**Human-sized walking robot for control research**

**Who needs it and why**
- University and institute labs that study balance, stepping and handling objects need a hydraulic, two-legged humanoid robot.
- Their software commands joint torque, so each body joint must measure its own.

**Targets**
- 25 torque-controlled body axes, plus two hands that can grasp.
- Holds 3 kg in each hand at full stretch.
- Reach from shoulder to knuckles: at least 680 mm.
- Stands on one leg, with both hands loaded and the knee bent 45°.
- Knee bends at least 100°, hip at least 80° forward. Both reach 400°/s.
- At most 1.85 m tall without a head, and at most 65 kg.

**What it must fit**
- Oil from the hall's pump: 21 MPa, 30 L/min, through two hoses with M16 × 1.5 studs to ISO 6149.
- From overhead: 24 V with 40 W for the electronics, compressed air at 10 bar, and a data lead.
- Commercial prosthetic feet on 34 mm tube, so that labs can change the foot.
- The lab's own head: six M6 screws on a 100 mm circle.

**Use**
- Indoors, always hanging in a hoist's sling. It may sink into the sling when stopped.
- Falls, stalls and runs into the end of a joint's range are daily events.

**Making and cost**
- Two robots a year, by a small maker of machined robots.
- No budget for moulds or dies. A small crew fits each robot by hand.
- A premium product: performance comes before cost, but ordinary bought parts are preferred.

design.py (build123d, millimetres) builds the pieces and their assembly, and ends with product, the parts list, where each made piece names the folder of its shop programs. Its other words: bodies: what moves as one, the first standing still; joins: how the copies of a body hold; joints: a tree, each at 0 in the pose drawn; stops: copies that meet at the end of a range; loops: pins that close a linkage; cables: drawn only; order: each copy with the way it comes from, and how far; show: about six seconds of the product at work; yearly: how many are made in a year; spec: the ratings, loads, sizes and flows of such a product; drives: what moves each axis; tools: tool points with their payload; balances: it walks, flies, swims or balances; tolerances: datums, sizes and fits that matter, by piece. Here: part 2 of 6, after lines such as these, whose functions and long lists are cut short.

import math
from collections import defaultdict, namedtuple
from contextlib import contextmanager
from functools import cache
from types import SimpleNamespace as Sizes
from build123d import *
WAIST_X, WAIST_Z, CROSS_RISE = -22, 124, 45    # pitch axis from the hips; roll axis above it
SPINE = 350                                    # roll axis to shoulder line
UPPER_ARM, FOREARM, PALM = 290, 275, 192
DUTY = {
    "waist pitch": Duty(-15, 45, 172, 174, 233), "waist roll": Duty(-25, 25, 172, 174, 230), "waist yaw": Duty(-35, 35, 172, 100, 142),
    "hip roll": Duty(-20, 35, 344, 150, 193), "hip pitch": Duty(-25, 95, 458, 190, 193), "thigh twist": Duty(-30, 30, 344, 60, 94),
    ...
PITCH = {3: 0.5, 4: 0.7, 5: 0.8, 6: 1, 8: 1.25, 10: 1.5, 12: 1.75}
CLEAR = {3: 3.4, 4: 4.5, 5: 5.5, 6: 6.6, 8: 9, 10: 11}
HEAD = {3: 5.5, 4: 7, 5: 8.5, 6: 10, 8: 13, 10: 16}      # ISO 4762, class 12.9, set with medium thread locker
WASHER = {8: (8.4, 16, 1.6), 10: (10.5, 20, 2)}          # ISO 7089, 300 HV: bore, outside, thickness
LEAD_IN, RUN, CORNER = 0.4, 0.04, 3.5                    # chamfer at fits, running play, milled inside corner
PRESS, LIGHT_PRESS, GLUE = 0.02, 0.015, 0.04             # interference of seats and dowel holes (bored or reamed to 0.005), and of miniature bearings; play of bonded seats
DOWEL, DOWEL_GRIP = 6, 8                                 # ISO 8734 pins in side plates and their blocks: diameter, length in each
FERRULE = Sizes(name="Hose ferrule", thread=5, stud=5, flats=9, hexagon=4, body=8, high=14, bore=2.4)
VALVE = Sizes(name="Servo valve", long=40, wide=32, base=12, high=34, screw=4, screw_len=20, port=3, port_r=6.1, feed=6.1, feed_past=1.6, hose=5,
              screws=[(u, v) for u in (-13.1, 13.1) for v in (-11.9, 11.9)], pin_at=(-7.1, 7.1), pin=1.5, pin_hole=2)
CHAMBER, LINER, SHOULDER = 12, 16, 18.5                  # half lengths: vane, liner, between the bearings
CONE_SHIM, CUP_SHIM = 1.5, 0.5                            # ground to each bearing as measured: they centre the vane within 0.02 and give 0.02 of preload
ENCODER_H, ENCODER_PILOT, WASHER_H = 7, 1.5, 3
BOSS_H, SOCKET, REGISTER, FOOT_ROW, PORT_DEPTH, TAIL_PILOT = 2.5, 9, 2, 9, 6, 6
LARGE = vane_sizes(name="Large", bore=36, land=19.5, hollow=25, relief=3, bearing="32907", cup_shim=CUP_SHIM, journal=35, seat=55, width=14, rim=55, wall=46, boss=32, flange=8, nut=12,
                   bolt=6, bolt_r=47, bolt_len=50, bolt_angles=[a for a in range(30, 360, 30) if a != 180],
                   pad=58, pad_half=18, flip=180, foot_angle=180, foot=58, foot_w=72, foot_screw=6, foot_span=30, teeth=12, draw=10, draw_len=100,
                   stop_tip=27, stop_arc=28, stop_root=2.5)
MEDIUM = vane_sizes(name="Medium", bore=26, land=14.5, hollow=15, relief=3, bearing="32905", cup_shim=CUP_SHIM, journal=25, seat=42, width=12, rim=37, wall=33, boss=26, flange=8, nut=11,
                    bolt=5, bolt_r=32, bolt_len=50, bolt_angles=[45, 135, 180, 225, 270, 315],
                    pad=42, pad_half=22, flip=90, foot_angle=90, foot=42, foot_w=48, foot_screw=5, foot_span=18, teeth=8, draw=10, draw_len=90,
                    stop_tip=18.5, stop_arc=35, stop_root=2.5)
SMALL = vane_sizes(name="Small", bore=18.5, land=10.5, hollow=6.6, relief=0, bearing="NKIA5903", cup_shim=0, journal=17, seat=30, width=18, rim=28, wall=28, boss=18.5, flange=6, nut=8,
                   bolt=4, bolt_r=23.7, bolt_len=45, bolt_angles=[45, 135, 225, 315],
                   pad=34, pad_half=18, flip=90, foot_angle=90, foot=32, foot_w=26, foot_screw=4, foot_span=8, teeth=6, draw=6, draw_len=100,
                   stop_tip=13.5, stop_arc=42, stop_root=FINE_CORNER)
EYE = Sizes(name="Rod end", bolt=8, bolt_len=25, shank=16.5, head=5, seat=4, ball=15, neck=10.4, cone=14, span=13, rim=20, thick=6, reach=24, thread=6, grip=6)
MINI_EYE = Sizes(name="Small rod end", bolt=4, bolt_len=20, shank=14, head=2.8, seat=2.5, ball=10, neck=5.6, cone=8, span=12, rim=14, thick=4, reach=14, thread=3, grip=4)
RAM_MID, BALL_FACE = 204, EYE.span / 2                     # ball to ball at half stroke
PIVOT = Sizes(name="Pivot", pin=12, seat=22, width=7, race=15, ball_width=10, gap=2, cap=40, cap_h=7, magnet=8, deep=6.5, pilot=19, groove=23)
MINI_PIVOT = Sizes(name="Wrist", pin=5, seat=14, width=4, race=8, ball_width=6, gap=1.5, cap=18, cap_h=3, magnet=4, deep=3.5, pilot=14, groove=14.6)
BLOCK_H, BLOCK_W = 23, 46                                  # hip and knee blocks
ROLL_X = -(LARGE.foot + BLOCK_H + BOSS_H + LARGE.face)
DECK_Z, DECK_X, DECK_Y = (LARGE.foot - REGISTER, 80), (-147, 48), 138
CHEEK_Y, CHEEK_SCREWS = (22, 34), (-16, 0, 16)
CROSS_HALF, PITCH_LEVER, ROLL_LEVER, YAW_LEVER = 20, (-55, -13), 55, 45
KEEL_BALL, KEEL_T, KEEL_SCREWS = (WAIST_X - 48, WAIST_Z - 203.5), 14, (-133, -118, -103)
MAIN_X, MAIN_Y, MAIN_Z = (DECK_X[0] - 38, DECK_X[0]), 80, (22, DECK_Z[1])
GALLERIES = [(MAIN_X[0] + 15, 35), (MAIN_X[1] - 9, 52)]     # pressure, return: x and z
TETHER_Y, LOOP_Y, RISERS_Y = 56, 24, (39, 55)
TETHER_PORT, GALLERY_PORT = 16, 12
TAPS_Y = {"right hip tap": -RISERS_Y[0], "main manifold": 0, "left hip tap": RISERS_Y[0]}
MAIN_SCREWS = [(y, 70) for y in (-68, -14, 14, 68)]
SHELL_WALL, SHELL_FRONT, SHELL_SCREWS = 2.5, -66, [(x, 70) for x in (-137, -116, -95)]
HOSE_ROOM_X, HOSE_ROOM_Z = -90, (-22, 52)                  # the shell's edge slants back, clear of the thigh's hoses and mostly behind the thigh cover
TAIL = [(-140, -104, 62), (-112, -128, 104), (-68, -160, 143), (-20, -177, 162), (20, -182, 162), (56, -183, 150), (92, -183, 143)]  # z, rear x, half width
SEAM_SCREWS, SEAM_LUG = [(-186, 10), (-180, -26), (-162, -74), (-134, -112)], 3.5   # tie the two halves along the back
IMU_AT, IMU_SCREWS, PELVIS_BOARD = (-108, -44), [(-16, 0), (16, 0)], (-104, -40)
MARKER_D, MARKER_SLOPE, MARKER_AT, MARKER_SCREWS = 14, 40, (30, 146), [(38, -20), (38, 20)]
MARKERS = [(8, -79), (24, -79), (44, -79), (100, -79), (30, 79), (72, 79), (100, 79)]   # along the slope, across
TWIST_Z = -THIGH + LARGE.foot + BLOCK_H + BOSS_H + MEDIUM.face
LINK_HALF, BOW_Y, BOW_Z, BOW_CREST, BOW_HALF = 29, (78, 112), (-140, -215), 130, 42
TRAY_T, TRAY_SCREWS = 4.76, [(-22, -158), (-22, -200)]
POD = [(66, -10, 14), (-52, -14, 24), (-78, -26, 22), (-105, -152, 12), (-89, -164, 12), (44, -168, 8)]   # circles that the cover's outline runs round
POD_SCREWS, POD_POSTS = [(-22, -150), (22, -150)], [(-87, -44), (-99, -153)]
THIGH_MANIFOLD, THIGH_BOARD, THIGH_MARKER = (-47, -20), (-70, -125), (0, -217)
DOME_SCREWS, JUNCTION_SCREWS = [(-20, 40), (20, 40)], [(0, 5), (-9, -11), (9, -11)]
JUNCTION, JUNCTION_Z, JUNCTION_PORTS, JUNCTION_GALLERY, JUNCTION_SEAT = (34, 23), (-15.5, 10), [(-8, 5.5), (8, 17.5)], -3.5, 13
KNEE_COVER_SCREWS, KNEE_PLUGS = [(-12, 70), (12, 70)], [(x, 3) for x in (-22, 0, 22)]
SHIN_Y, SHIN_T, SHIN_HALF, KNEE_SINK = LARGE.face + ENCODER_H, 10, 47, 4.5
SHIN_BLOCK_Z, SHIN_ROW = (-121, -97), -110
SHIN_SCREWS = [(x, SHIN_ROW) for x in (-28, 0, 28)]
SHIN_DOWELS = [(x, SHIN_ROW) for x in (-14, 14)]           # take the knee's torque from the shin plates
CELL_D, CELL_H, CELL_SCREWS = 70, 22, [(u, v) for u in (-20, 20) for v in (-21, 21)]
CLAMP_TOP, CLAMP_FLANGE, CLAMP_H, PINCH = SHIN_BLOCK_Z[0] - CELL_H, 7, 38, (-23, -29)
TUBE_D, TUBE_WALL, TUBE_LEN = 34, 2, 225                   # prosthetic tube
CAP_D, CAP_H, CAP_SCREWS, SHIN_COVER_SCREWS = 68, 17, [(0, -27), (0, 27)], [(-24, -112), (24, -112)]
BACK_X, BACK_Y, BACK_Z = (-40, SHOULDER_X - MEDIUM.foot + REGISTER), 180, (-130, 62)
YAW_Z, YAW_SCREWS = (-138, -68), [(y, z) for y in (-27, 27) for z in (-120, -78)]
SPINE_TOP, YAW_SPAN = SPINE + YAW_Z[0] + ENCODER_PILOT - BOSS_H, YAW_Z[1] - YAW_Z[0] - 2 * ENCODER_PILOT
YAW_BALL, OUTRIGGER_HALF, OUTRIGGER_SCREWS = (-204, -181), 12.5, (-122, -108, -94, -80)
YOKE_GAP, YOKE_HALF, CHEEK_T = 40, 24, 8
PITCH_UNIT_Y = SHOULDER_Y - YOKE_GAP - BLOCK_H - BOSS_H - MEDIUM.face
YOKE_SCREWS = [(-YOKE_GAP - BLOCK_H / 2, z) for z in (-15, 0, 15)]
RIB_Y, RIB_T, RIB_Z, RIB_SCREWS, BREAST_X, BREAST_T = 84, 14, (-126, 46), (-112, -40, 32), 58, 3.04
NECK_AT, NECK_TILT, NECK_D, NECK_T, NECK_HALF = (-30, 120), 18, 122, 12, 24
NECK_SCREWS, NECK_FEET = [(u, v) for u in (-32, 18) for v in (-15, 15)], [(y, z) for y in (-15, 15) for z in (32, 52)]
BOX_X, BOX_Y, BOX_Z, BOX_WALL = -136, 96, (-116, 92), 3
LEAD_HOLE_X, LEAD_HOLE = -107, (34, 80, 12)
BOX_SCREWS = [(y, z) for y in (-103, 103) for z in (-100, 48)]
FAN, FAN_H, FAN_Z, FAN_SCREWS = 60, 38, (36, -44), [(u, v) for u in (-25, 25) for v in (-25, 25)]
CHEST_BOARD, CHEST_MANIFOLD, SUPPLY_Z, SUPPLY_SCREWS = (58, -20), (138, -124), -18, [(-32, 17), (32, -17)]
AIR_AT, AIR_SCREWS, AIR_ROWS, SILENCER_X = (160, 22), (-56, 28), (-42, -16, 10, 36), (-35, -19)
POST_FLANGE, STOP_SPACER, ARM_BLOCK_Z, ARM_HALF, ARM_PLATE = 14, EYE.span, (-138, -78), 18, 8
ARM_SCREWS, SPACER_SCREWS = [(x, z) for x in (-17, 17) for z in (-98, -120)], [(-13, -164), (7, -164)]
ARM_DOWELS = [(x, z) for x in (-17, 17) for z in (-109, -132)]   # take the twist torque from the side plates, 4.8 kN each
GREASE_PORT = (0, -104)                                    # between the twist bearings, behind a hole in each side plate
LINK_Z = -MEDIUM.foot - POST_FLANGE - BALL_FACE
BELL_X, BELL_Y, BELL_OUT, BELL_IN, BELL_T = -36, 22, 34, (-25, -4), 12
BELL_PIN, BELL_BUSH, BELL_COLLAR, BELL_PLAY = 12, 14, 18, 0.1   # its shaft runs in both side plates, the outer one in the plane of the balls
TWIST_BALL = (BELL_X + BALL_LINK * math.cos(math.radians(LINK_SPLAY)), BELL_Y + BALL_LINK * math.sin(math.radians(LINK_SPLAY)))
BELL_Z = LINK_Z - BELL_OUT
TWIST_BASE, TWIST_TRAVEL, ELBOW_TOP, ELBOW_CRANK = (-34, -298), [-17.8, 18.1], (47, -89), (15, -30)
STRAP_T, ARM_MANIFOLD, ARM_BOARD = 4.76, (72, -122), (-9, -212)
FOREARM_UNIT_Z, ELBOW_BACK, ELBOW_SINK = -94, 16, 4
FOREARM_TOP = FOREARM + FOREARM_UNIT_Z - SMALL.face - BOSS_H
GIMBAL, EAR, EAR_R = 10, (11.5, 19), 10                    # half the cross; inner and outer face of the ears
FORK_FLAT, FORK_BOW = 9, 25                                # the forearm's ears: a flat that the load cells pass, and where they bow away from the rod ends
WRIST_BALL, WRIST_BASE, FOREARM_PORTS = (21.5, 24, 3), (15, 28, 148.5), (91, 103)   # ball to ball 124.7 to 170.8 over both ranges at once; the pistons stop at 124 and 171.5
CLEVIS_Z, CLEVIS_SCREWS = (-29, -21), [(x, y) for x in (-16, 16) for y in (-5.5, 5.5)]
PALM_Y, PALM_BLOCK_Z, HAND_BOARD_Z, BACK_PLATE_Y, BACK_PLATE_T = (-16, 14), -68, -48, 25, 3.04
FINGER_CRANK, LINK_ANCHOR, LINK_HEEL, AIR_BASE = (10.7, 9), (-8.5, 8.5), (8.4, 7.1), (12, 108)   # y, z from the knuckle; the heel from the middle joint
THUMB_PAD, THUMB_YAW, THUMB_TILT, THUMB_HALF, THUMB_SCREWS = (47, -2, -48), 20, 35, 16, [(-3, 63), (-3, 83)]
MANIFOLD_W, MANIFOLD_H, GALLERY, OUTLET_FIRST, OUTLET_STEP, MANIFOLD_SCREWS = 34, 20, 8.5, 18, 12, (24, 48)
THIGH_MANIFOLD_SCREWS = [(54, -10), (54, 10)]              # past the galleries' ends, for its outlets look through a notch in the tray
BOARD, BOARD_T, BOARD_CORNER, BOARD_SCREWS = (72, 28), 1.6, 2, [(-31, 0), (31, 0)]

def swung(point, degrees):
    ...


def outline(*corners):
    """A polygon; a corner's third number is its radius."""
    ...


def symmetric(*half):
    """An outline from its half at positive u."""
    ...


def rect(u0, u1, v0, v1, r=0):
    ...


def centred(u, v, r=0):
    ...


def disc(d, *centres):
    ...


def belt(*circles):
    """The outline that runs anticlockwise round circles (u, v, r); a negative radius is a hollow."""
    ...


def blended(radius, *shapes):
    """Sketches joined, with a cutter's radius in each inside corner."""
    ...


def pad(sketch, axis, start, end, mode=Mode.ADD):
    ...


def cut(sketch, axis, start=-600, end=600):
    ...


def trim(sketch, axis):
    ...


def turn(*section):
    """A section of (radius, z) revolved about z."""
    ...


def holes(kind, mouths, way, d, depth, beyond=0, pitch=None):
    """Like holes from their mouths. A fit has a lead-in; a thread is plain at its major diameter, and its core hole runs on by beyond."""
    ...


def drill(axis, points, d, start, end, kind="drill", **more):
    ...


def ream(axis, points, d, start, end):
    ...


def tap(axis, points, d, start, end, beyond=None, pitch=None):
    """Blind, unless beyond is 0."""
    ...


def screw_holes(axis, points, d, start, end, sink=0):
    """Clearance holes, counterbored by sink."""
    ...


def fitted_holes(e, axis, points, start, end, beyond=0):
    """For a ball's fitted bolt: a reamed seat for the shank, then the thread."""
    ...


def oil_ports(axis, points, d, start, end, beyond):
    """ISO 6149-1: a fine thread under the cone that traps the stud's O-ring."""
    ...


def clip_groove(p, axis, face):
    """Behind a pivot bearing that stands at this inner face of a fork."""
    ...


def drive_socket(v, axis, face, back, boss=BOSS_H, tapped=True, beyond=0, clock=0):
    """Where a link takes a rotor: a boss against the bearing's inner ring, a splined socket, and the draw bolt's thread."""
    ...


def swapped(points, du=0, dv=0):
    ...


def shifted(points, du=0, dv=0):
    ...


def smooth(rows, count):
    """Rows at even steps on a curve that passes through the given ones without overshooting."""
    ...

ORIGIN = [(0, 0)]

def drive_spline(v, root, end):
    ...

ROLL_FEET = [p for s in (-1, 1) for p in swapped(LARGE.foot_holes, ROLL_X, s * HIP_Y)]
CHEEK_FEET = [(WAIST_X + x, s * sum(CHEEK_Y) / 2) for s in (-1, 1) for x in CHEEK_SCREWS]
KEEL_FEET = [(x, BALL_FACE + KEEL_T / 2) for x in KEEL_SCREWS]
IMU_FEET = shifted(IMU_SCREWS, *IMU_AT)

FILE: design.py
def make_pelvis_deck():
    """Cross beam for both hip roll drives, with a tongue for the waist"""
    (rear, front), (low, top), beam, tongue = DECK_X, DECK_Z, -88, 42
    with BuildPart() as deck:
        half = [(rear, DECK_Y, 3), (beam, DECK_Y, 3), (beam, 84, 20), (-40, tongue, 30), (front, tongue, 12)]
        pad(outline(*[(x, -y, r) for x, y, r in half], *half[::-1]), "Z", low, top)
        cut(rect(KEEL_BALL[0] - 24, 24, -21, 21, 7), "Z")
        for s in (-1, 1):
            cut(rect(ROLL_X - LINER - RUN, ROLL_X + LINER + RUN, s * 56, s * 150, 7), "Z", low, LARGE.foot)
            cut(rect(rear + 8, beam - 8, s * 80, s * 120, 9), "Z", low + 8, top)
        screw_holes("Z", ROLL_FEET, 6, top, LARGE.foot, 6)
        screw_holes("Z", CHEEK_FEET, 6, low, top, 9)
        screw_holes("Z", KEEL_FEET, 6, top, low, 9)
        tap("Z", IMU_FEET, 3, top, top - 7)
        tap("Z", shifted(BOARD_SCREWS, *PELVIS_BOARD), 3, low, low + 7)
        tap("Z", MARKER_SCREWS, 4, top, top - 9)
        tap("X", MAIN_SCREWS, 6, rear, rear + 10)
        for s in (-1, 1):
            tap("Y", SHELL_SCREWS, 4, s * DECK_Y, s * (DECK_Y - 9.5))
    return deck.part


def make_keel():
    """Hangs under the deck and takes the base of the waist pitch cylinder"""
    top, (x, z) = DECK_Z[0], KEEL_BALL
    with BuildPart() as keel:
        pad(belt((KEEL_SCREWS[-1] + 8, top, 0), (KEEL_SCREWS[0] - 8, top, 0), (x - 37, z + 2, 14), (x, z, 11), (x - 15, z + 20, -8)), "Y", BALL_FACE, BALL_FACE + KEEL_T)
        cut(belt((-116, 20, 11), (-111, -32, 7)), "Y")
        fitted_holes(EYE, "Y", [KEEL_BALL], BALL_FACE, BALL_FACE + KEEL_T)
        tap("Z", KEEL_FEET, 6, top, top - 12)
    return keel.part


def make_main_manifold():
    """Two galleries across the pelvis: tether and leg ports behind, chest ports on top, valve ports below"""
    (rear, front), (low, top) = MAIN_X, MAIN_Z
    with BuildPart() as manifold:
        pad(symmetric((MAIN_Y, low, 7), (MAIN_Y, top, 3)), "X", rear, front)
        for s, (x, z), riser in zip((-1, 1), GALLERIES, RISERS_Y):
            oil_ports("Y", GALLERIES, GALLERY_PORT, s * MAIN_Y, s * (MAIN_Y - 13), MAIN_Y - 12.5)
            oil_ports("X", [(s * TETHER_Y, z)], TETHER_PORT, rear, rear + 13, max(x - rear - 13, 3))
            tap("X", [(-LOOP_Y, z), (LOOP_Y, z)], 10, rear, rear + 10, x - rear - 10, pitch=1)
            tap("Z", [(x, -riser), (x, riser)], 10, top, top - 9, top - 9 - z, pitch=1)
            tap("Z", [(x, y) for y in TAPS_Y.values()], VALVE.hose, low, low + 6, z - low - 6)
        screw_holes("X", MAIN_SCREWS, 6, rear, front, 11)
    return manifold.part


def tail_body(wall):
    sections = [rect(rear + wall, 40, -60, half - wall, 30 - wall).moved(Pos(0, 0, z)).face() for z, rear, half in smooth(TAIL, 12)]
    return Solid.make_loft([s.outer_wire() for s in sections])


def tail_shell(side):
    """Half of the cover round the hip roll drives; the main manifold looks out of its back."""
    low, top = TAIL[0][0] + 1, TAIL[-1][0] - 1
    with BuildPart() as shell:
        add(tail_body(0))
        add(tail_body(SHELL_WALL * 1.3), mode=Mode.SUBTRACT)
        trim(outline((-200, low), (HOSE_ROOM_X, low), (HOSE_ROOM_X, HOSE_ROOM_Z[0], 40), (SHELL_FRONT, HOSE_ROOM_Z[1]), (SHELL_FRONT, top), (-200, top)), "Y")
        cut(rect(TAIL[0][1] + 0.5, 40, -60, TAIL[0][2] - 0.5, 29), "Z", TAIL[0][0], TAIL[1][0])
        cut(rect(-100, 0.2, -200, 200), "X")
        cut(rect(-20, MAIN_Y + 2, MAIN_Z[0] - 2, 200, 5), "X")
        pad(disc(13, *SHELL_SCREWS), "Y", DECK_Y, DECK_Y + 7)
        screw_holes("Y", SHELL_SCREWS, 4, DECK_Y + 14, DECK_Y, 10)
        pad(disc(12, *SEAM_SCREWS), "Y", 0, SEAM_LUG)
        screw_holes("Y", SEAM_SCREWS, 3, SEAM_LUG, 0)
        if side < 0:
            mirror(about=Plane.XZ, mode=Mode.REPLACE)
    return shell.part


def make_left_tail_shell():
    return tail_shell(1)


def make_right_tail_shell():
    return tail_shell(-1)


MARKER_FACE = Pos(MARKER_AT[0], 0, MARKER_AT[1]) * Rot(0, MARKER_SLOPE, 0)


def make_marker_bracket():
    """Two sloping arms for motion-capture balls, on a bar before the waist."""
    deck, inner, outer = DECK_Z[1], 72, 86

    def along(run, drop):
        x, z = swung((run, -drop), -MARKER_SLOPE)
        return MARKER_AT[0] + x, MARKER_AT[1] + z, 2

    with BuildPart() as bracket:
        for s in (-1, 1):
            pad(outline(along(0, 0), along(0, 20), along(36, 20), along(46, 9), along(112, 9), along(112, 0)), "Y", s * inner, s * outer)
        pad(outline((30, -28), (48, -28), (94, -inner - 2), (102, -inner - 2), (102, inner + 2), (94, inner + 2), (48, 28), (30, 28)), "Z", deck, deck + 5)
        trim(rect(0, 130, deck - 11, MARKER_AT[1] + 10), "Y")   # flats to stand on the printer's bed
        cut(outline((54, -18, 4), (92, -56, 4), (92, 56, 4), (54, 18, 4)), "Z")
        screw_holes("Z", MARKER_SCREWS, 4, deck + 5, deck)
        holes("drill", [(MARKER_FACE * Pos(*at)).position for at in MARKERS], -Plane(MARKER_FACE).z_dir, 2.4, 7)
    return bracket.part


def lipped_seat(axis, start, lip, end, at=ORIGIN):
    """A pivot bearing's seat, and the lip that it stops on; the lip's bore centres the angle sensor."""
    drill(axis, at, PIVOT.seat - PRESS, start, lip, "seat")
    drill(axis, at, PIVOT.pilot, lip, end)


def make_waist_cheek():
    """Carries a pitch bearing"""
    foot, half = DECK_Z[1] - WAIST_Z, (CHEEK_Y[1] - CHEEK_Y[0]) / 2
    with BuildPart() as cheek:
        pad(belt((-24, foot, 0), (24, foot, 0), (0, 0, 21)), "Y", -half, half)
        lipped_seat("Y", -half, PIVOT.deep - half, half)
        tap("Z", [(x, 0) for x in CHEEK_SCREWS], 6, foot, foot + 12)
    return cheek.part


def make_waist_cross():
    """Pitch pin below, roll pin above, and a lever for each cylinder"""
    h = CROSS_HALF
    with BuildPart() as cross:
        pad(belt((0, 0, h), (h, CROSS_RISE, 0), (-h, CROSS_RISE, 0)), "Y", -h, h)
        pad(disc(2 * h, (0, CROSS_RISE)), "X", -h, h)
        pad(belt((0, 0, h), (*PITCH_LEVER, 10)), "Y", BALL_FACE, h)
        pad(belt((0, CROSS_RISE, 12), (ROLL_LEVER, CROSS_RISE, 12)), "X", BALL_FACE, h)
        fillet(cross.edges().filter_by(Axis.Y).sort_by_distance((-h, h - 5, 13))[0], 8.5)
        fillet(cross.edges().filter_by(Axis.X).sort_by_distance((h - 5, 16, CROSS_RISE + 12))[0], 8.5)
        ream("Y", ORIGIN, PIVOT.pin - PRESS, h, -h)
        ream("X", [(0, CROSS_RISE)], PIVOT.pin - PRESS, h, -h)
        fitted_holes(EYE, "Y", [PITCH_LEVER], BALL_FACE, h)
        fitted_holes(EYE, "X", [(ROLL_LEVER, CROSS_RISE)], BALL_FACE, h)
    return cross.part


ROLL_BASE, YAW_BASE = (0, ROLL_LEVER, RAM_MID), (0, -YAW_LEVER, SPINE + YAW_BALL[1])


def make_spine():
    """Fork on the roll pin, column, a lug for the roll cylinder and the yaw crank"""
    h, crotch, crank = CROSS_HALF, 28, YAW_BASE[2] - BALL_FACE
    inner, outer = CHEEK_Y
    with BuildPart() as spine:
        pad(symmetric((outer, -h), (outer, crotch + 14, 10), (h, crotch + 36, 20), (h, SPINE_TOP)), "Y", -h, h)
        trim(belt((0, 0, h), (h, SPINE_TOP, 0), (-h, SPINE_TOP, 0)), "X")
        cut(rect(-inner, inner, -40, crotch, 8.5), "Y")
        pad(outline((0, SPINE_TOP), (0, SPINE_TOP - 22), (ROLL_LEVER + 9, SPINE_TOP - 22, 9), (ROLL_LEVER + 9, SPINE_TOP, 5)), "X", BALL_FACE, h)
        pad(outline((0, crank), (-YAW_LEVER - 10, crank), (-YAW_LEVER - 10, crank - 14, 4), (0, crank - 14)), "X", -11, 11)
        cut(belt((0, 62, 10), (0, 128, 10)), "Y")
        cut(rect(-2 * h, 2 * h, crank - 4, crank + 26), "X", -h, 3.5 - h)   # room for the yaw cylinder as far as its piston's stop
        lipped_seat("X", outer, -inner - PIVOT.deep, -outer)
        clip_groove(PIVOT, "X", inner)
        fitted_holes(EYE, "X", [ROLL_BASE[1:]], BALL_FACE, h)
        fitted_holes(EYE, "Z", [YAW_BASE[:2]], crank, crank - 14)
        drive_socket(MEDIUM, "Z", SPINE_TOP, SPINE_TOP - 28)
        cut(disc(18, (0, SPINE_TOP - 34)), "X")
    return spine.part


def make_spine_post():
    """The chest turns on it; z = 0 is the top of the spine's boss"""
    v, span = MEDIUM, YAW_SPAN
    bore, journal, end, top = CLEAR[v.draw] / 2, v.k5 / 2, 0.5 - SOCKET, span + ENCODER_H
    with BuildPart() as post:
        turn((bore, end), (journal - 1, end), (journal, end + 1), (journal, v.width), (journal + 2, v.width), (journal + 2, span - v.width - CONE_SHIM),
             (journal, span - v.width - CONE_SHIM), (journal, top - LEAD_IN), (journal - LEAD_IN, top), (bore, top))
        drive_spline(v, 0.5, end)
    return post.part


# ================================================================ chest
PITCH_FEET = [p for s in (-1, 1) for p in swapped(MEDIUM.foot_holes, s * PITCH_UNIT_Y)]
RIB_FEET = [(s * RIB_Y, z) for s in (-1, 1) for z in RIB_SCREWS]


def bearing_pair_seats(v, low, top):
    depth = v.width + ENCODER_PILOT
    cut(disc(v.seat - 4), "Z")
    ream("Z", ORIGIN, v.seat - PRESS, top, top - depth)
    ream("Z", ORIGIN, v.seat - PRESS, low, low + depth)


def make_yaw_housing():
    back = BACK_X[1]
    with BuildPart() as housing:
        pad(belt((back, 34, 0), (back, -34, 0), (back + 14, -30, 4), (0, 0, 26), (back + 14, 30, 4)), "Z", *YAW_Z)
        bearing_pair_seats(MEDIUM, *YAW_Z)
        tap("X", YAW_SCREWS, 6, back, back + 12)
    return housing.part


def make_backbone():
    """The plate across the back that carries shoulders, neck, outrigger and electronics."""
    (rear, front), (low, top) = BACK_X, BACK_Z
    with BuildPart() as plate:
        pad(symmetric((BACK_Y - 22, low, 10), (BACK_Y, -40, 20), (BACK_Y, top, 8)), "X", rear, front)
        for s in (-1, 1):
            cut(rect(s * (PITCH_UNIT_Y - LINER - RUN), s * (PITCH_UNIT_Y + LINER + RUN), -31, 31, 7), "X", front - REGISTER, front)
            cut(rect(s * 40, s * 72, -108, -66, 9), "X")
            cut(rect(s * 30, s * 72, 24, 50, 9), "X")
            cut(belt((s * 116, -34, 9), (s * 116, 26, 9)), "X")
            cut(rect(s * 97, s * 128, -88, -56, 9), "X")
            tap("X", swapped(BOARD_SCREWS, s * CHEST_BOARD[0], CHEST_BOARD[1]), 3, rear, rear + 7)
            tap("X", [(s * CHEST_MANIFOLD[0], CHEST_MANIFOLD[1] + z) for z in MANIFOLD_SCREWS], 4, rear, front, 0)
            tap("X", [(s * AIR_AT[0], AIR_AT[1] + z) for z in AIR_SCREWS], 4, rear, front, 0)
        cut(centred(40, 46, 9).moved(Pos(0, SUPPLY_Z)), "X")
        tap("X", BOX_SCREWS + swapped(SUPPLY_SCREWS, 0, SUPPLY_Z), 4, rear, front, 0)
        screw_holes("X", PITCH_FEET, 5, rear, front - REGISTER, 5)
        screw_holes("X", RIB_FEET + NECK_FEET, 5, rear, front, 5)
        screw_holes("X", YAW_SCREWS, 6, rear, front, 6)
        screw_holes("X", [(0, z) for z in OUTRIGGER_SCREWS], 6, front, rear, 6.5)
    return plate.part


def make_outrigger():
    """Reaches back from the chest to the rod end of the yaw cylinder."""
    (x, z), root, h = YAW_BALL, BACK_X[0], OUTRIGGER_HALF
    top, beam, low, end = OUTRIGGER_SCREWS[-1] + 8, z - 23, z - 49, x - 38
    with BuildPart() as outrigger:
        pad(outline((root, top), (root - 18, top, 4), (root - 30, -135, 20), (root - 30, beam, 9), (x + 12, beam, 9), (x + 12, z + 11, 8), (x - 12, z + 11, 8),
                    (end, z - 5, 5), (end, low - 3, 3), (x + 4, low - 3, 9), (x + 12, low, 9), (root, low, 24)), "Y", -h, h)
        for s in (-1, 1):
            cut(belt((x + 22, beam - 13, 7), (root - 40, beam - 13, 7)), "Y", s * (h - 5), s * h)
        drill("Y", [(end + 18, low + 6), (end + 18, low + 20)], 6, -h, h)
        fitted_holes(EYE, "Y", [YAW_BALL], -h, 14.5 - h, None)
        tap("X", [(0, level) for level in OUTRIGGER_SCREWS], 6, root, root - 12.5)
    return outrigger.part


def make_chest_rib():
    """Ties the breast plate to the backbone and takes an M8 lifting eye"""
    rear, (low, top) = BACK_X[1], RIB_Z
    with BuildPart() as rib:
        pad(rect(rear, BREAST_X, low, top, 3), "Y", -RIB_T / 2, RIB_T / 2)
        cut(rect(rear + 9, BREAST_X - 9, -32, top - 22, 12), "Y")
        cut(rect(rear + 9, BREAST_X - 9, low + 21, -48, 12), "Y")
        tap("X", [(0, z) for z in RIB_SCREWS], 5, rear, rear + 11)
        tap("X", [(0, z) for z in RIB_SCREWS], 4, BREAST_X, BREAST_X - 10.5)
        tap("Z", ORIGIN, 8, top, top - 22, 0)
    return rib.part


def make_breast_plate():
    edge = RIB_Y + 12
    with BuildPart() as plate:
        pad(symmetric((40, RIB_Z[0] - 44, 20), (edge, RIB_Z[0], 12), (edge, RIB_Z[1], 10)), "Z", 0, BREAST_T)
        cut(disc(34, *[(y, z) for y in (-46, 0, 46) for z in (12, -36, -84)], (-24, -130), (24, -130)), "Z")
        screw_holes("Z", RIB_FEET, 4, BREAST_T, 0)
    return plate.part


NECK_FACE = Pos(NECK_AT[0], 0, NECK_AT[1]) * Rot(0, NECK_TILT, 0)


def make_neck_bracket():
    front, top = BACK_X[1], BACK_Z[1] + 1
    ends = shifted([swung((run, 0), -NECK_TILT) for run in (32, -46)], *NECK_AT)
    with BuildPart() as bracket:
        pad(outline((front, 22), (front + 16, 22, 4), (ends[0][0], top, 20), *ends, (ends[1][0] + 6, BOX_Z[1] + 2, 6), (BACK_X[0] + 3, BOX_Z[1] + 2, 6.5), (BACK_X[0] + 3, top + 10, 4), (front, top + 4, 6.5)), "Y", -NECK_HALF, NECK_HALF)
        cut(disc(20, (-19, 84)), "Y")
        cut(belt((0, 0, 8), (0, 96, 8)), "X")   # lightening
        tap("X", NECK_FEET, 5, front, front + 11)
        holes("tap", [(NECK_FACE * Pos(*at)).position for at in NECK_SCREWS], -Plane(NECK_FACE).z_dir, 5, 11, 2 * PITCH[5], PITCH[5])
    return bracket.part


def make_neck_plate():
    """The head's seat."""
    with BuildPart() as plate:
        pad(disc(NECK_D), "Z", 0, NECK_T)
        cut(disc(24, (-7, 0)), "Z")
        screw_holes("Z", NECK_SCREWS, 5, NECK_T, 0, 5)
        tap("Z", [swung((50, 0), a) for a in range(30, 360, 60)], 6, NECK_T, 0, 0)   # for the head
    return plate.part


def make_back_box():
    """Hood over the supply and the chest's boards: the fans blow in, the side slots let air and leads out."""
    front, (low, top), w = BACK_X[0], BOX_Z, BOX_WALL
    with BuildPart() as box:
        pad(rect(-BOX_Y, BOX_Y, low, top, 5), "X", BOX_X, front)
        for y, z in BOX_SCREWS:
            s = math.copysign(1, y)
            pad(outline((front, s * (BOX_Y - 1)), (front, y + s * 6), (front - 4, y + s * 6), (front - 20, s * (BOX_Y - 1))), "Z", z - 8, z + 8)
        cut(rect(w - BOX_Y, BOX_Y - w, low + w, top - w, 2), "X", BOX_X + w, front)
        cut(rect(front - 32, front + 5, -OUTRIGGER_HALF - 1, OUTRIGGER_HALF + 1), "Z", low, low + w)
        cut(centred(*LEAD_HOLE).moved(Pos(LEAD_HOLE_X, 0)), "Z", low, low + w)
        for z in (-70, -40, -10, 20):
            cut(belt((front - 44, z, 7), (front - 16, z, 7)), "Y")
        for z in FAN_Z:
            cut(disc(FAN - 6, (0, z)), "X", BOX_X, BOX_X + w)
            screw_holes("X", shifted(FAN_SCREWS, 0, z), 4, BOX_X + w, BOX_X)
        screw_holes("X", BOX_SCREWS, 4, front - 20, front, 16)
    return box.part


# ================================================================ leg
def foot_block(v):
    """Joins the rotor of one drive to the foot of a large one; z = 0 is that foot."""
    with BuildPart() as block:
        pad(centred(LARGE.foot_w + 4, BLOCK_W, 4), "Z", -REGISTER, BLOCK_H)
        cut(centred(100, 2 * (LINER + RUN)), "Z", -REGISTER, 0)
        screw_holes("Z", LARGE.foot_holes, 6, BLOCK_H, 0, 7)
        drive_socket(v, "Z", BLOCK_H, 0)
        if v is MEDIUM:
            for s in (-1, 1):
                tap("Y", shifted(KNEE_COVER_SCREWS, 0, -LARGE.foot), 3, s * BLOCK_W / 2, s * (BLOCK_W / 2 - 7))
                tap("Y", KNEE_PLUGS, 3, s * BLOCK_W / 2, s * (BLOCK_W / 2 - 4))
    return block.part


def make_hip_block():
    return foot_block(LARGE)


def make_knee_block():
    return foot_block(MEDIUM)


TWIST_FEET = shifted(MEDIUM.foot_holes, 0, TWIST_Z)
LINK_END_Y = MEDIUM.foot + 18


def make_thigh_link():
    """Bows outward from the hip pitch rotor and comes back to the foot of the twist drive."""
    hip, foot, end = LARGE.face + BOSS_H, MEDIUM.foot - REGISTER, TWIST_Z - 22
    (inner, outer), (upper, lower) = BOW_Y, BOW_Z
    with BuildPart() as link:
        pad(outline((hip, LINK_HALF), (hip, -42, 30), (inner, upper - 4, 20), (inner, lower, 20), (foot, TWIST_Z + 52, 20), (foot, end), (LINK_END_Y, end),
                    (LINK_END_Y, TWIST_Z + 38, 12), (BOW_CREST, lower - 14, 12), (BOW_CREST, lower + 9, 12), (outer, upper - 41, 10), (outer, upper + 10, 20),
                    (hip + BLOCK_H, -18, 20), (hip + BLOCK_H, LINK_HALF)), "X", -BOW_HALF, BOW_HALF)
        edge = [(LINK_HALF - 10, end + 10, 10), (LINK_HALF + 10, TWIST_Z + 4, -10), (BOW_HALF - 10, TWIST_Z + 30, 10), (BOW_HALF - 10, lower - 30, 10), (LINK_HALF + 20, upper - 38, -20)]
        trim(belt((0, 0, LINK_HALF), *[(-x, z, r) for x, z, r in edge[::-1]], *edge), "Y")
        cut(belt((0, TWIST_Z + 48, 13), (20, -268, 10), (20, -244, 10), (-20, -244, 10), (-20, -268, 10)), "Y")   # the knee's hoses run in here
        cut(rect(-17, 17, -116, -52, 12), "Y")                      # lightening
        cut(rect(-16, 16, -212, -128, 12), "Y", 0, outer - 8)
        cut(rect(-40, 40, TWIST_Z - LINER - RUN, TWIST_Z + LINER + RUN), "Y", foot, MEDIUM.foot)
        drive_socket(LARGE, "Y", hip, hip + BLOCK_H)
        screw_holes("Y", TWIST_FEET, 5, LINK_END_Y, MEDIUM.foot, 6)
        tap("Y", [(s * x, z) for x, z in TRAY_SCREWS for s in (-1, 1)], 4, inner, inner + 10.5)   # both edges, so that one link serves both legs
        tap("Y", POD_SCREWS, 4, outer, outer - 10.5)
        tap("Y", [THIGH_MARKER], 3, BOW_CREST, BOW_CREST - 5)
        tap("Y", shifted(DOME_SCREWS, 0, TWIST_Z), 3, foot, foot + 7)
        tap("Y", shifted(JUNCTION_SCREWS, 0, TWIST_Z), 3, LINK_END_Y, LINK_END_Y - 8.5)
    return link.part


def make_twist_cover():
    """Dome over the twist drive's encoder; z = 0 is the drive's mid-plane, +y the thigh link."""
    low, rim, neck, top, back, w = LINER + MEDIUM.flange + 0.3, MEDIUM.rim + 1.5, 28, 92, MEDIUM.foot - REGISTER, 2.2
    with BuildPart() as dome:
        turn((rim - w, low), (rim, low), (rim, 46.4, 8), (neck, 60.4, 8), (neck, top, 20), (0, top), (0, top - w), (neck - w, top - w, 18), (neck - w, 59.4, 8), (rim - w, 45.4, 8))
        pad(rect(-26, 26, 24, back, 2) - disc(2 * MEDIUM.rim), "Z", low, 44.4)
        screw_holes("Y", DOME_SCREWS, 3, -back, back, 2 * back - 3)
    return dome.part

def make_hose_block():
    """Turns the knee's two lines at the end of the thigh link; y = 0 is the link."""
    half, top = JUNCTION[0] / 2, JUNCTION_Z[1]
    with BuildPart() as block:
        pad(rect(-half, half, *JUNCTION_Z, 1.5), "Y", 0, JUNCTION[1])
        tap("Z", JUNCTION_PORTS, VALVE.hose, top, top - 6, top - 6 - JUNCTION_GALLERY)
        for s in (-1, 1):
            tap("X", [(y, JUNCTION_GALLERY) for _, y in JUNCTION_PORTS], VALVE.hose, s * half, s * (half - 6.5), half - 6)
        screw_holes("Y", JUNCTION_SCREWS, 3, JUNCTION[1], 0, JUNCTION[1] - JUNCTION_SEAT)
    return block.part


THIGH_MANIFOLD_FEET = [(THIGH_MANIFOLD[0] + across, THIGH_MANIFOLD[1] - run) for run, across in THIGH_MANIFOLD_SCREWS]


def make_thigh_tray():
    """Carries the thigh's manifold and board behind the link"""
    (x, z), room = THIGH_MANIFOLD, FERRULE.flats / 2 + 2
    with BuildPart() as tray:
        pad(belt((-37, z - 3, 5), (*POD_POSTS[0], 12), *POD[3:5], (-48, -186, -10), (-24, -200, 10), (-22, -156, 8), (-26, -142, -6)), "Z", 0, TRAY_T)
        cut(rect(x - GALLERY - room, 0, z - OUTLET_FIRST - 2 * OUTLET_STEP - room, z - OUTLET_FIRST + room, 5), "Z")   # for the six hose ends
        for level in (THIGH_BOARD[1] + 33, THIGH_BOARD[1] - 33):
            cut(belt((THIGH_BOARD[0] - 13, level, 10), (THIGH_BOARD[0] + 18, level, 10)), "Z")
        screw_holes("Z", TRAY_SCREWS, 4, TRAY_T, 0)
        tap("Z", THIGH_MANIFOLD_FEET + POD_POSTS, 4, TRAY_T, 0, 0)
        tap("Z", shifted(BOARD_SCREWS, *THIGH_BOARD), 3, TRAY_T, 0, 0)
    return tray.part


def pod_body(wall):
    with BuildPart(mode=Mode.PRIVATE) as body:
        pad(belt(*[(x, z, r - wall) for x, z, r in POD]), "Y", BOW_Y[0], BOW_Y[1] + 3 - wall)
        fillet(body.edges().group_by(Axis.Y)[-1], 7.2 - wall)
    return body.part


def thigh_cover(side):
    inner, outer = BOW_Y
    with BuildPart() as cover:
        add(pod_body(0))
        add(pod_body(3), mode=Mode.SUBTRACT)
        cut(rect(-LINK_HALF - 0.6, LINK_HALF + 0.6, -200, -60), "Y", inner, outer)
        pad(disc(13, *POD_POSTS), "Y", inner, outer + 1)
        screw_holes("Y", POD_POSTS, 4, outer + 3, inner, outer - inner - 2)
        screw_holes("Y", POD_SCREWS, 4, outer + 3, outer)
        cut(rect(THIGH_MANIFOLD[0] - 22, THIGH_MANIFOLD[0] + 20, inner - 10, inner + 23, 8), "Z", -20, 20)   # the hip hoses come in here
        cut(rect(-110, THIGH_MANIFOLD[0], -30, 20), "Y", inner, inner + 6)   # this corner of the rim passes the tail shell
        if side < 0:
            mirror(about=Plane.XZ, mode=Mode.REPLACE)
    return cover.part


def make_left_thigh_cover():
    return thigh_cover(1)


def make_right_thigh_cover():
    return thigh_cover(-1)


KNEE_GUARD_Y = BLOCK_W / 2 + 3


def make_knee_guard():
    """A rounded nose over the knee, with a cheek on each side of the knee block."""
    top = LARGE.foot + BLOCK_H
    with BuildPart() as guard:
        pad(belt((-26, 72, 8), (40, 76, 12), (56, 99, 17), (20, 102, -10), (-26, 84, 8)), "Y", -42, 42)
        fillet([e for e in guard.edges() if abs(e.center().Y) > 41], 7)
        cut(rect(-60, LARGE.foot_w / 2 + 2.5, -BLOCK_W / 2, BLOCK_W / 2), "Z", 0, top)
        cut(belt((0, 0, MEDIUM.rim + 1.5), (-60, 0, MEDIUM.rim + 1.5)), "Z", top, 200)
        for s in (-1, 1):
            cut(outline((-60, 0), (0, 0), (45.5, s * 17), (61, s * 44), (-60, s * 44)), "Z", top + 6, 200)   # room for the thigh link as the knee twists
            screw_holes("Y", KNEE_COVER_SCREWS, 3, s * 42, s * BLOCK_W / 2, 42 - KNEE_GUARD_Y)
    return guard.part


def shin_plate(driven):
    """z = 0 is the face toward the knee drive."""
    w, low = SHIN_HALF, SHIN_BLOCK_Z[0]
    with BuildPart() as plate:
        body = symmetric((40, low, 3), (40, -84, 9), (w - 4, -76, 9), (w - 9, -46, 9), (w, -34, 4), (w, -6, 3), (20, -2))
        pad(blended(5, disc(CAP_D + 4), body), "Z", 0, SHIN_T)
        cut(disc(36, (0, -56)), "Z")
        screw_holes("Z", SHIN_SCREWS, 6, SHIN_T, 0, 6)
        ream("Z", SHIN_DOWELS, DOWEL - PRESS, SHIN_T, 0)
        tap("Z", CAP_SCREWS, 3, SHIN_T, 0, 0)
        if driven:
            drive_socket(LARGE, "Z", 0, SHIN_T, boss=ENCODER_H, tapped=False)
        else:
            pad(disc(LARGE.hollow - RUN), "Z", -TAIL_PILOT, 0)   # carries its share of the weight into the rotor's bore
            drill("Z", ORIGIN, WASHER[LARGE.draw][1] + 1, SHIN_T, SHIN_T - KNEE_SINK, "flat")
            screw_holes("Z", ORIGIN, LARGE.draw, SHIN_T - KNEE_SINK, -TAIL_PILOT)
    return plate.part


def make_inner_shin_plate():
    return shin_plate(True)


def make_outer_shin_plate():
    return shin_plate(False)


def make_knee_cap():
    with BuildPart() as cap:
        pad(disc(CAP_D), "Z", 0, CAP_H)
        fillet(cap.edges().group_by(Axis.Z)[-1], 3)
        cut(disc(24), "Z", 0, CAP_H - 1.6)
        screw_holes("Z", CAP_SCREWS, 3, CAP_H, 0, CAP_H - 6)
    return cap.part


def make_shin_block():
    low, top = SHIN_BLOCK_Z
    with BuildPart() as block:
        pad(centred(80, 2 * SHIN_Y, 3), "Z", low, top)
        cut(blended(6, centred(60, 26, 7), centred(24, 52, 7)), "Z")
        screw_holes("Z", CELL_SCREWS, 5, top, low, 12)
        for s in (-1, 1):
            tap("Y", SHIN_SCREWS, 6, s * SHIN_Y, s * (SHIN_Y - 9.5))
            drill("Y", SHIN_DOWELS, DOWEL - PRESS, s * SHIN_Y, s * (SHIN_Y - DOWEL_GRIP - 1), "seat")
        tap("X", SHIN_COVER_SCREWS, 3, -40, -33.5)
    return block.part


def make_tube_clamp():
    """Slit socket for the 34 mm prosthetic tube; z = 0 is the force sensor"""
    with BuildPart() as clamp:
        pad(disc(CELL_D), "Z", -CLAMP_FLANGE, 0)
        pad(blended(5, disc(TUBE_D + 7), rect(PINCH[0] - 6, 0, -10, 10, 1.5)), "Z", -CLAMP_H, -CLAMP_FLANGE)
        ream("Z", ORIGIN, TUBE_D, -CLAMP_H, -CLAMP_FLANGE)
        screw_holes("Z", CELL_SCREWS, 5, 0, -CLAMP_FLANGE)
        cut(rect(-40, 0, -2.8, 2.8), "Z", -CLAMP_H, -CLAMP_H + 22)
        screw_holes("Y", [PINCH], 6, -13, -2, 3)
        tap("Y", [PINCH], 6, 2, 11, 0)
    return clamp.part


def make_shin_cover():
    """Sleeve over shin block, force sensor and clamp."""
    x, y, top, low, neck = 43, SHIN_Y + SHIN_T + 3, -87, -160, CLAMP_TOP - CLAMP_H - 3
    with BuildPart() as cover:
        pad(centred(2 * x, 2 * y, 5), "Z", low, top)
        trim(symmetric((y - 9, low, 3), (y, SHIN_BLOCK_Z[0] - 2, 20), (y, top)), "X")
        pad(belt((0, 0, 24), (-21, 0, 15.5)), "Z", neck, low)
        pad(symmetric((y - 11.5, low + 2.5), (y - 2.6, SHIN_BLOCK_Z[0] - 1), (y - 2.6, top)), "X", -40, 40.4, Mode.SUBTRACT)
        cut(belt((0, 0, 21.5), (-21, 0, 13)), "Z", neck + 2, low + 3)
        cut(disc(TUBE_D + 1), "Z")
        cut(rect(PINCH[0] - 5.5, PINCH[0] + 5.5, -30, 0), "Z", neck + 2, low + 3)
        cut(centred(200, 200) - centred(2 * x - 1.6, 2 * y - 1.6, 4.2), "Z", top - 8, top - 6)
        cut(rect(-38, -29, -130, -117, 2.5), "Y")
        screw_holes("X", SHIN_COVER_SCREWS, 3, -x, -40)
    return cover.part


def make_shin_tube():
    with BuildPart() as tube:
        pad(disc(TUBE_D) - disc(TUBE_D - 2 * TUBE_WALL), "Z", -TUBE_LEN, 0)
    return tube.part


# ================================================================ shoulder and upper arm
YOKE_FRONT = MEDIUM.face + ENCODER_H


def make_shoulder_yoke():
    """From the pitch rotor (toward -y) round the back of the roll drive to its rotor."""
    inner, near, h = -YOKE_GAP - BLOCK_H, -MEDIUM.face - BOSS_H, YOKE_HALF
    far = near - 21.5
    with BuildPart() as yoke:
        pad(outline((YOKE_FRONT, inner), (YOKE_FRONT, -YOKE_GAP), (near, -YOKE_GAP, 5), (near, h), (far, h), (far, inner, 20)), "Z", -h, h)
        trim(belt((0, 0, h), (inner, h, 0), (inner, -h, 0)), "X")
        drive_socket(MEDIUM, "Y", inner, -YOKE_GAP)
        drive_socket(MEDIUM, "X", near, far)
        tap("X", YOKE_SCREWS, 5, YOKE_FRONT, YOKE_FRONT - 10)
    return yoke.part


def make_shoulder_cheek():
    inner = -YOKE_GAP - BLOCK_H
    with BuildPart() as cheek:
        pad(belt((0, 0, YOKE_HALF), (inner, YOKE_HALF, 0), (inner, -YOKE_HALF, 0)), "X", 0, CHEEK_T)
        cut(disc(16, (-30, 0)), "X")
        screw_holes("X", ORIGIN, MEDIUM.draw, CHEEK_T, 0)
        screw_holes("X", YOKE_SCREWS, 5, CHEEK_T, 0)
    return cheek.part


POST_FEET = swapped(MEDIUM.foot_holes)
POST_SEAT, POST_END = ARM_BLOCK_Z[1] - ENCODER_PILOT, ARM_BLOCK_Z[0] + ENCODER_PILOT - ENCODER_H


def make_arm_post():
    """Hangs under the roll drive; the upper arm turns on it, and its flange is the twist lever outboard and carries the stop inboard."""
    top, journal, (x, y) = -MEDIUM.foot, SMALL.k5 / 2, TWIST_BALL
    under, seat, end = top - POST_FLANGE, POST_SEAT, POST_END
    with BuildPart() as post:
        turn((0, end), (journal - LEAD_IN, end), (journal, end + LEAD_IN), (journal, seat), (10.5, seat), (10.5, under), (35, under), (35, top), (0, top))
        trim(belt((9, -18, 7), (9, 18, 7), (x, y, 7.5), (-9, 18, 7), (-9, -18, 7), (x, -y, 7.5)), "Z")
        screw_holes("Z", POST_FEET, 5, under, top, 6)
        fitted_holes(EYE, "Z", [(x, -y), (x, y)], under, top)
        tap("Z", ORIGIN, SMALL.draw, end, end + 14.5)
    return post.part


ARM_SPAN = ARM_BLOCK_Z[1] - ARM_BLOCK_Z[0] - 2 * (ENCODER_PILOT + SMALL.width)


def make_bearing_spacer():
    """Between the inner rings on the arm post"""
    bore, rim = SMALL.journal / 2 + 0.25, SMALL.land
    with BuildPart() as spacer:
        turn((bore, 0), (rim, 0), (rim, ARM_SPAN), (bore, ARM_SPAN))
    return spacer.part


def make_arm_block():
    """Top of the upper arm: twist bearings, and a lug for the elbow cylinder."""
    (low, top), (x, z), boss, stop = ARM_BLOCK_Z, ELBOW_TOP, (0, 0, ARM_HALF - 0.5), 7.5
    ahead, beside = swung(TWIST_BALL, -DUTY["arm twist"].high)
    with BuildPart() as block:
        pad(centred(46, 2 * ARM_HALF), "Z", low, z + 9)
        pad(belt(boss, (23, -stop, 0), (23, stop, 0)), "Z", z + 9, top)
        pad(rect(17.5, 23, -stop, stop) - disc(HEAD[EYE.bolt] + 0.2, (ahead, -beside), (ahead, beside)), "Z", top, LINK_Z - BALL_FACE - 1)   # hard stop for the post's two bolts
        pad(belt((0, z, 9), (x, z, 9)), "Y", BALL_FACE, ARM_HALF)
        bearing_pair_seats(SMALL, low, top)
        for s in (-1, 1):   # room for the ball link and its bolt
            cut(rect(-40, -3, s * 9, s * 40, 6.5), "Z", top - 4.5, top)
        fitted_holes(EYE, "Y", [ELBOW_TOP], BALL_FACE, ARM_HALF)
        for s in (-1, 1):
            tap("Y", ARM_SCREWS, 4, s * ARM_HALF, s * (ARM_HALF - 9.5))
            tap("Y", [GREASE_PORT], 4, s * ARM_HALF, s * (SMALL.seat / 2 - 2.5), 0)
            drill("Y", ARM_DOWELS, DOWEL - PRESS, s * ARM_HALF, s * (ARM_HALF - DOWEL_GRIP - 1), "seat")
    return block.part


def arm_plate(inner, outer):
    """Side of the upper arm, drilled for lightness: ears for the bell crank and its cylinder, and the elbow bearing, which goes in from the inner face."""
    top, elbow = ARM_BLOCK_Z[1] - 6, -UPPER_ARM
    lip = inner + math.copysign(PIVOT.deep, outer - inner)
    with BuildPart() as plate:
        pad(belt((20, top - 3, 3), (BELL_X, BELL_Z, 11), (-42, -126, -18), (-38, -245, -20), (*TWIST_BASE, 9), (0, elbow, 22), (24, -250, 8), (62, -190, -41), (20, -134, 3)), "Z", 0, ARM_PLATE)
        for d, centres in ((15, [(3, -184), (4, -208), (6, -232), (12, -257)]), (11, [(1, -138), (2, -151)]), (8, [GREASE_PORT, (-10, -262), (22, -238)])):
            drill("Z", centres, d, inner, outer)
        lipped_seat("Z", inner, lip, outer, [(0, elbow)])
        screw_holes("Z", ARM_SCREWS + SPACER_SCREWS, 4, inner, outer)
        ream("Z", ARM_DOWELS, DOWEL - PRESS, outer, inner)
        ream("Z", [(BELL_X, BELL_Z)], BELL_BUSH - PRESS, outer, inner)
        ream("Z", [TWIST_BASE], EYE.bolt, outer, inner)
        tap("Z", swapped(BOARD_SCREWS, *ARM_BOARD), 3, inner, outer, 0)
    return plate.part


def make_arm_plate():
    return arm_plate(ARM_PLATE, 0)


def make_facing_arm_plate():
    return arm_plate(0, ARM_PLATE)


def make_arm_spacer():
    with BuildPart() as spacer:
        pad(belt(*[(*p, 5) for p in SPACER_SCREWS]), "Y", -ARM_HALF, ARM_HALF)
        for s in (-1, 1):
            tap("Y", SPACER_SCREWS, 4, s * ARM_HALF, s * (ARM_HALF - 9.5))
    return spacer.part


ARM_MANIFOLD_FEET = [(ARM_MANIFOLD[0], ARM_MANIFOLD[1] - run) for run in MANIFOLD_SCREWS]


def make_manifold_strap():
    upper, lower = ARM_MANIFOLD_FEET
    with BuildPart() as strap:
        pad(belt((*SPACER_SCREWS[0], 6), (*lower, 8), (*upper, 8), (upper[0] - 30, -137, -20)), "Z", 0, STRAP_T)
        screw_holes("Z", SPACER_SCREWS, 4, STRAP_T, 0)
        tap("Z", ARM_MANIFOLD_FEET, 4, STRAP_T, 0, 0)
    return strap.part


BELL_HUB = BELL_Y + BALL_FACE - ARM_HALF - ARM_PLATE


def bell_crank(side):
    """Turns the rear cylinder's stroke into the ball link's; z = 0 is its mid-plane, and the balls lie on that side of it."""
    h = side * BELL_T / 2
    with BuildPart() as crank:
        pad(belt((0, 0, 11), (0, BELL_OUT, 8), (*BELL_IN, 8)), "Z", -h, h)
        ream("Z", ORIGIN, BELL_PIN, h, -h)
        fitted_holes(EYE, "Z", [(0, BELL_OUT), BELL_IN], h, -h)
    return crank.part


def make_bell_crank():
    return bell_crank(-1)


def make_left_bell_crank():
    return bell_crank(1)


BELL_SHAFT = (-2 * (ARM_HALF + ARM_PLATE) - BELL_PLAY, BELL_HUB + BELL_T - 0.5)


def make_crank_shaft():
    """The bell crank is pressed on and screwed against its collar; z = 0 is the outer plate's outer face"""
    (tail, nose), journal, seat, collar, c = BELL_SHAFT, (BELL_PIN - RUN) / 2, (BELL_PIN + PRESS) / 2, BELL_COLLAR / 2, LEAD_IN
    with BuildPart() as shaft:
        turn((0, tail), (journal - c, tail), (journal, tail + c), (journal, BELL_PLAY), (collar, BELL_PLAY), (collar, BELL_HUB), (seat, BELL_HUB), (seat, nose - c), (seat - c, nose), (0, nose))
        tap("Z", ORIGIN, SMALL.draw, tail, tail + 11)
        tap("Z", ORIGIN, SMALL.draw, nose, nose - 10.5)
    return shaft.part


ELBOW_HALF = ARM_HALF - PIVOT.gap
ELBOW_FEET = shifted(SMALL.foot_holes, 0, FOREARM_UNIT_Z)


def make_elbow_link():
    """Hub and crank on the elbow pin, with a deep beam down the back to the forearm's twist drive."""
    face, back, end, h = REGISTER - SMALL.foot, -SMALL.foot - ELBOW_BACK, FOREARM_UNIT_Z - 20, ELBOW_HALF
    with BuildPart() as link:
        pad(belt((0, 0, 11), (back + 14, -48, 14), (back + 3, end + 3, 3), (face, end, 0), (face + 9, -52, -9), (*ELBOW_CRANK, 10)), "Y", -h, h)
        cut(rect(-12, 40, -60, 30), "Y", -BALL_FACE, BALL_FACE)
        cut(rect(-SMALL.foot, face, FOREARM_UNIT_Z - LINER - RUN, FOREARM_UNIT_Z + LINER + RUN), "Y")
        ream("Y", ORIGIN, PIVOT.pin - PRESS, -h, h)
        drill("Y", [ELBOW_CRANK], HEAD[EYE.bolt] + 1, -h, 6 - h, "flat")
        ream("Y", [ELBOW_CRANK], EYE.bolt, 6 - h, -BALL_FACE)
        tap("Y", [ELBOW_CRANK], EYE.bolt, h, BALL_FACE, 0)
        screw_holes("X", ELBOW_FEET, 4, back, -SMALL.foot, ELBOW_SINK)
    return link.part


# ================================================================ forearm, wrist and hand
def make_forearm():
    """A slim spine, drilled as the wrist's manifold, between the twist rotor and the wrist fork."""
    (inner, outer), top, lug = EAR, FOREARM_TOP, WRIST_BASE[0] - MINI_EYE.span / 2
    ball, (_, y, z) = [WRIST_BASE[1:]], WRIST_BASE
    rod_end_room, bow = [(13, FORK_BOW, -12), (-5.5, 44, 10)], [(-EAR_R - 20, 56, -20), (-3, FORK_BOW + 3, 10), (-14, 11, -7)]
    with BuildPart() as forearm:
        pad(symmetric((outer, -EAR_R), (outer, 35, 6), (lug, 46, 9), (lug, top - 28, 7), (13, top - 22, 3), (13, top)), "Y", -13, 13)
        trim(belt((0, 0, EAR_R), *rod_end_room, (EAR_R + 7, top - 33, -7), (13, top - 25, 0), (13, top, 0), (-13, top, 0), (-13, top - 25, 0), (-EAR_R - 7, top - 33, -7), *bow), "X")
        cut(outline((FORK_FLAT - 1, -EAR_R), (20, 0), (FORK_FLAT + 1, EAR_R)), "X")
        cut(rect(-inner, inner, -20, FORK_BOW - 3, 5), "Y")
        pad(belt((0, top, 0), (0, z - 18, 0), (y - 5.5, z - 7, 11), (y, z, 4.7), (y - 5.5 - CORNER, top + CORNER, -CORNER)), "X", -lug, lug)   # reaches round the twist drive's boss
        ream("X", ORIGIN, MINI_PIVOT.seat - LIGHT_PRESS, outer, -outer)
        for s in (-1, 1):
            clip_groove(MINI_PIVOT, "X", s * inner)
            drill("X", ball, MINI_EYE.bolt, s * lug, s * (lug - MINI_EYE.seat), "seat")
        tap("X", ball, MINI_EYE.bolt, lug - MINI_EYE.seat, MINI_EYE.seat - lug, 0)
        tap("X", [(0, z) for z in FOREARM_PORTS], 3, lug, -lug, 0)
        tap("Y", [(0, z) for z in FOREARM_PORTS], VALVE.hose, -EAR_R, 6 - EAR_R, EAR_R - 3.5)
        drill("Y", [(0, z) for z in (62, 76)], 7, -EAR_R, EAR_R)
        drive_socket(SMALL, "Z", top, top - 19, beyond=2, clock=90)
    return forearm.part


def make_wrist_cross():
    with BuildPart() as cross:
        pad(centred(2 * GIMBAL, 2 * GIMBAL, 4), "Z", -6, 6)
        for axis in "XY":
            ream(axis, ORIGIN, MINI_PIVOT.pin - PRESS, GIMBAL, -GIMBAL)
    return cross.part


def make_wrist_clevis():
    """The hand's half of the gimbal; its outer ear carries both rod ends."""
    (inner, outer), (low, top), (x, y, z) = EAR, CLEVIS_Z, WRIST_BALL
    lug = x - MINI_EYE.span / 2
    with BuildPart() as clevis:
        pad(symmetric((EAR_R, -outer), (EAR_R, -inner, 6.5), (22, -inner, 3), (22, inner - 1, 3), (EAR_R, inner - 1, 2.5), (EAR_R, y + 4)), "Z", low, top)
        ear = belt((0, 0, EAR_R), (-EAR_R, top, 0), (EAR_R, top, 0))
        pad(ear, "Y", -outer, -inner)
        pad(ear, "Y", inner, outer)
        pad(blended(2.5, ear, rect(-lug, lug, z - 4, z + 4)), "Y", outer, y + 4)
        ream("Y", ORIGIN, MINI_PIVOT.seat - LIGHT_PRESS, y + 4, -outer)
        screw_holes("Z", CLEVIS_SCREWS, 4, top, low, 4)
        for s in (-1, 1):
            clip_groove(MINI_PIVOT, "Y", s * inner)
            fitted_holes(MINI_EYE, "X", [(y, z)], s * lug, s * 4.5)
    return clevis.part


def thumb_frame(side):
    """The thumb's knuckle, in the hand's frame."""
    (y, near), (_, far) = THUMB_SCREWS
    return (Pos(side * THUMB_PAD[0], *THUMB_PAD[1:]) * Rot(0, 0, -side * THUMB_YAW) * Pos(side * THUMB_HALF, 0, 0)
            * Rot(-THUMB_TILT, 0, 0) * Rot(0, 0, 180) * Pos(0, -y, -(near + far) / 2))


KNUCKLE_HALF, AIR_HALF, TOOTH_TOP = 46, 44, 8
PALM_PINS = [((0, 0), TOOTH_TOP), (LINK_ANCHOR, PALM_Y[0]), (AIR_BASE, BACK_PLATE_Y)]   # each pin, and the face that its set screw comes from
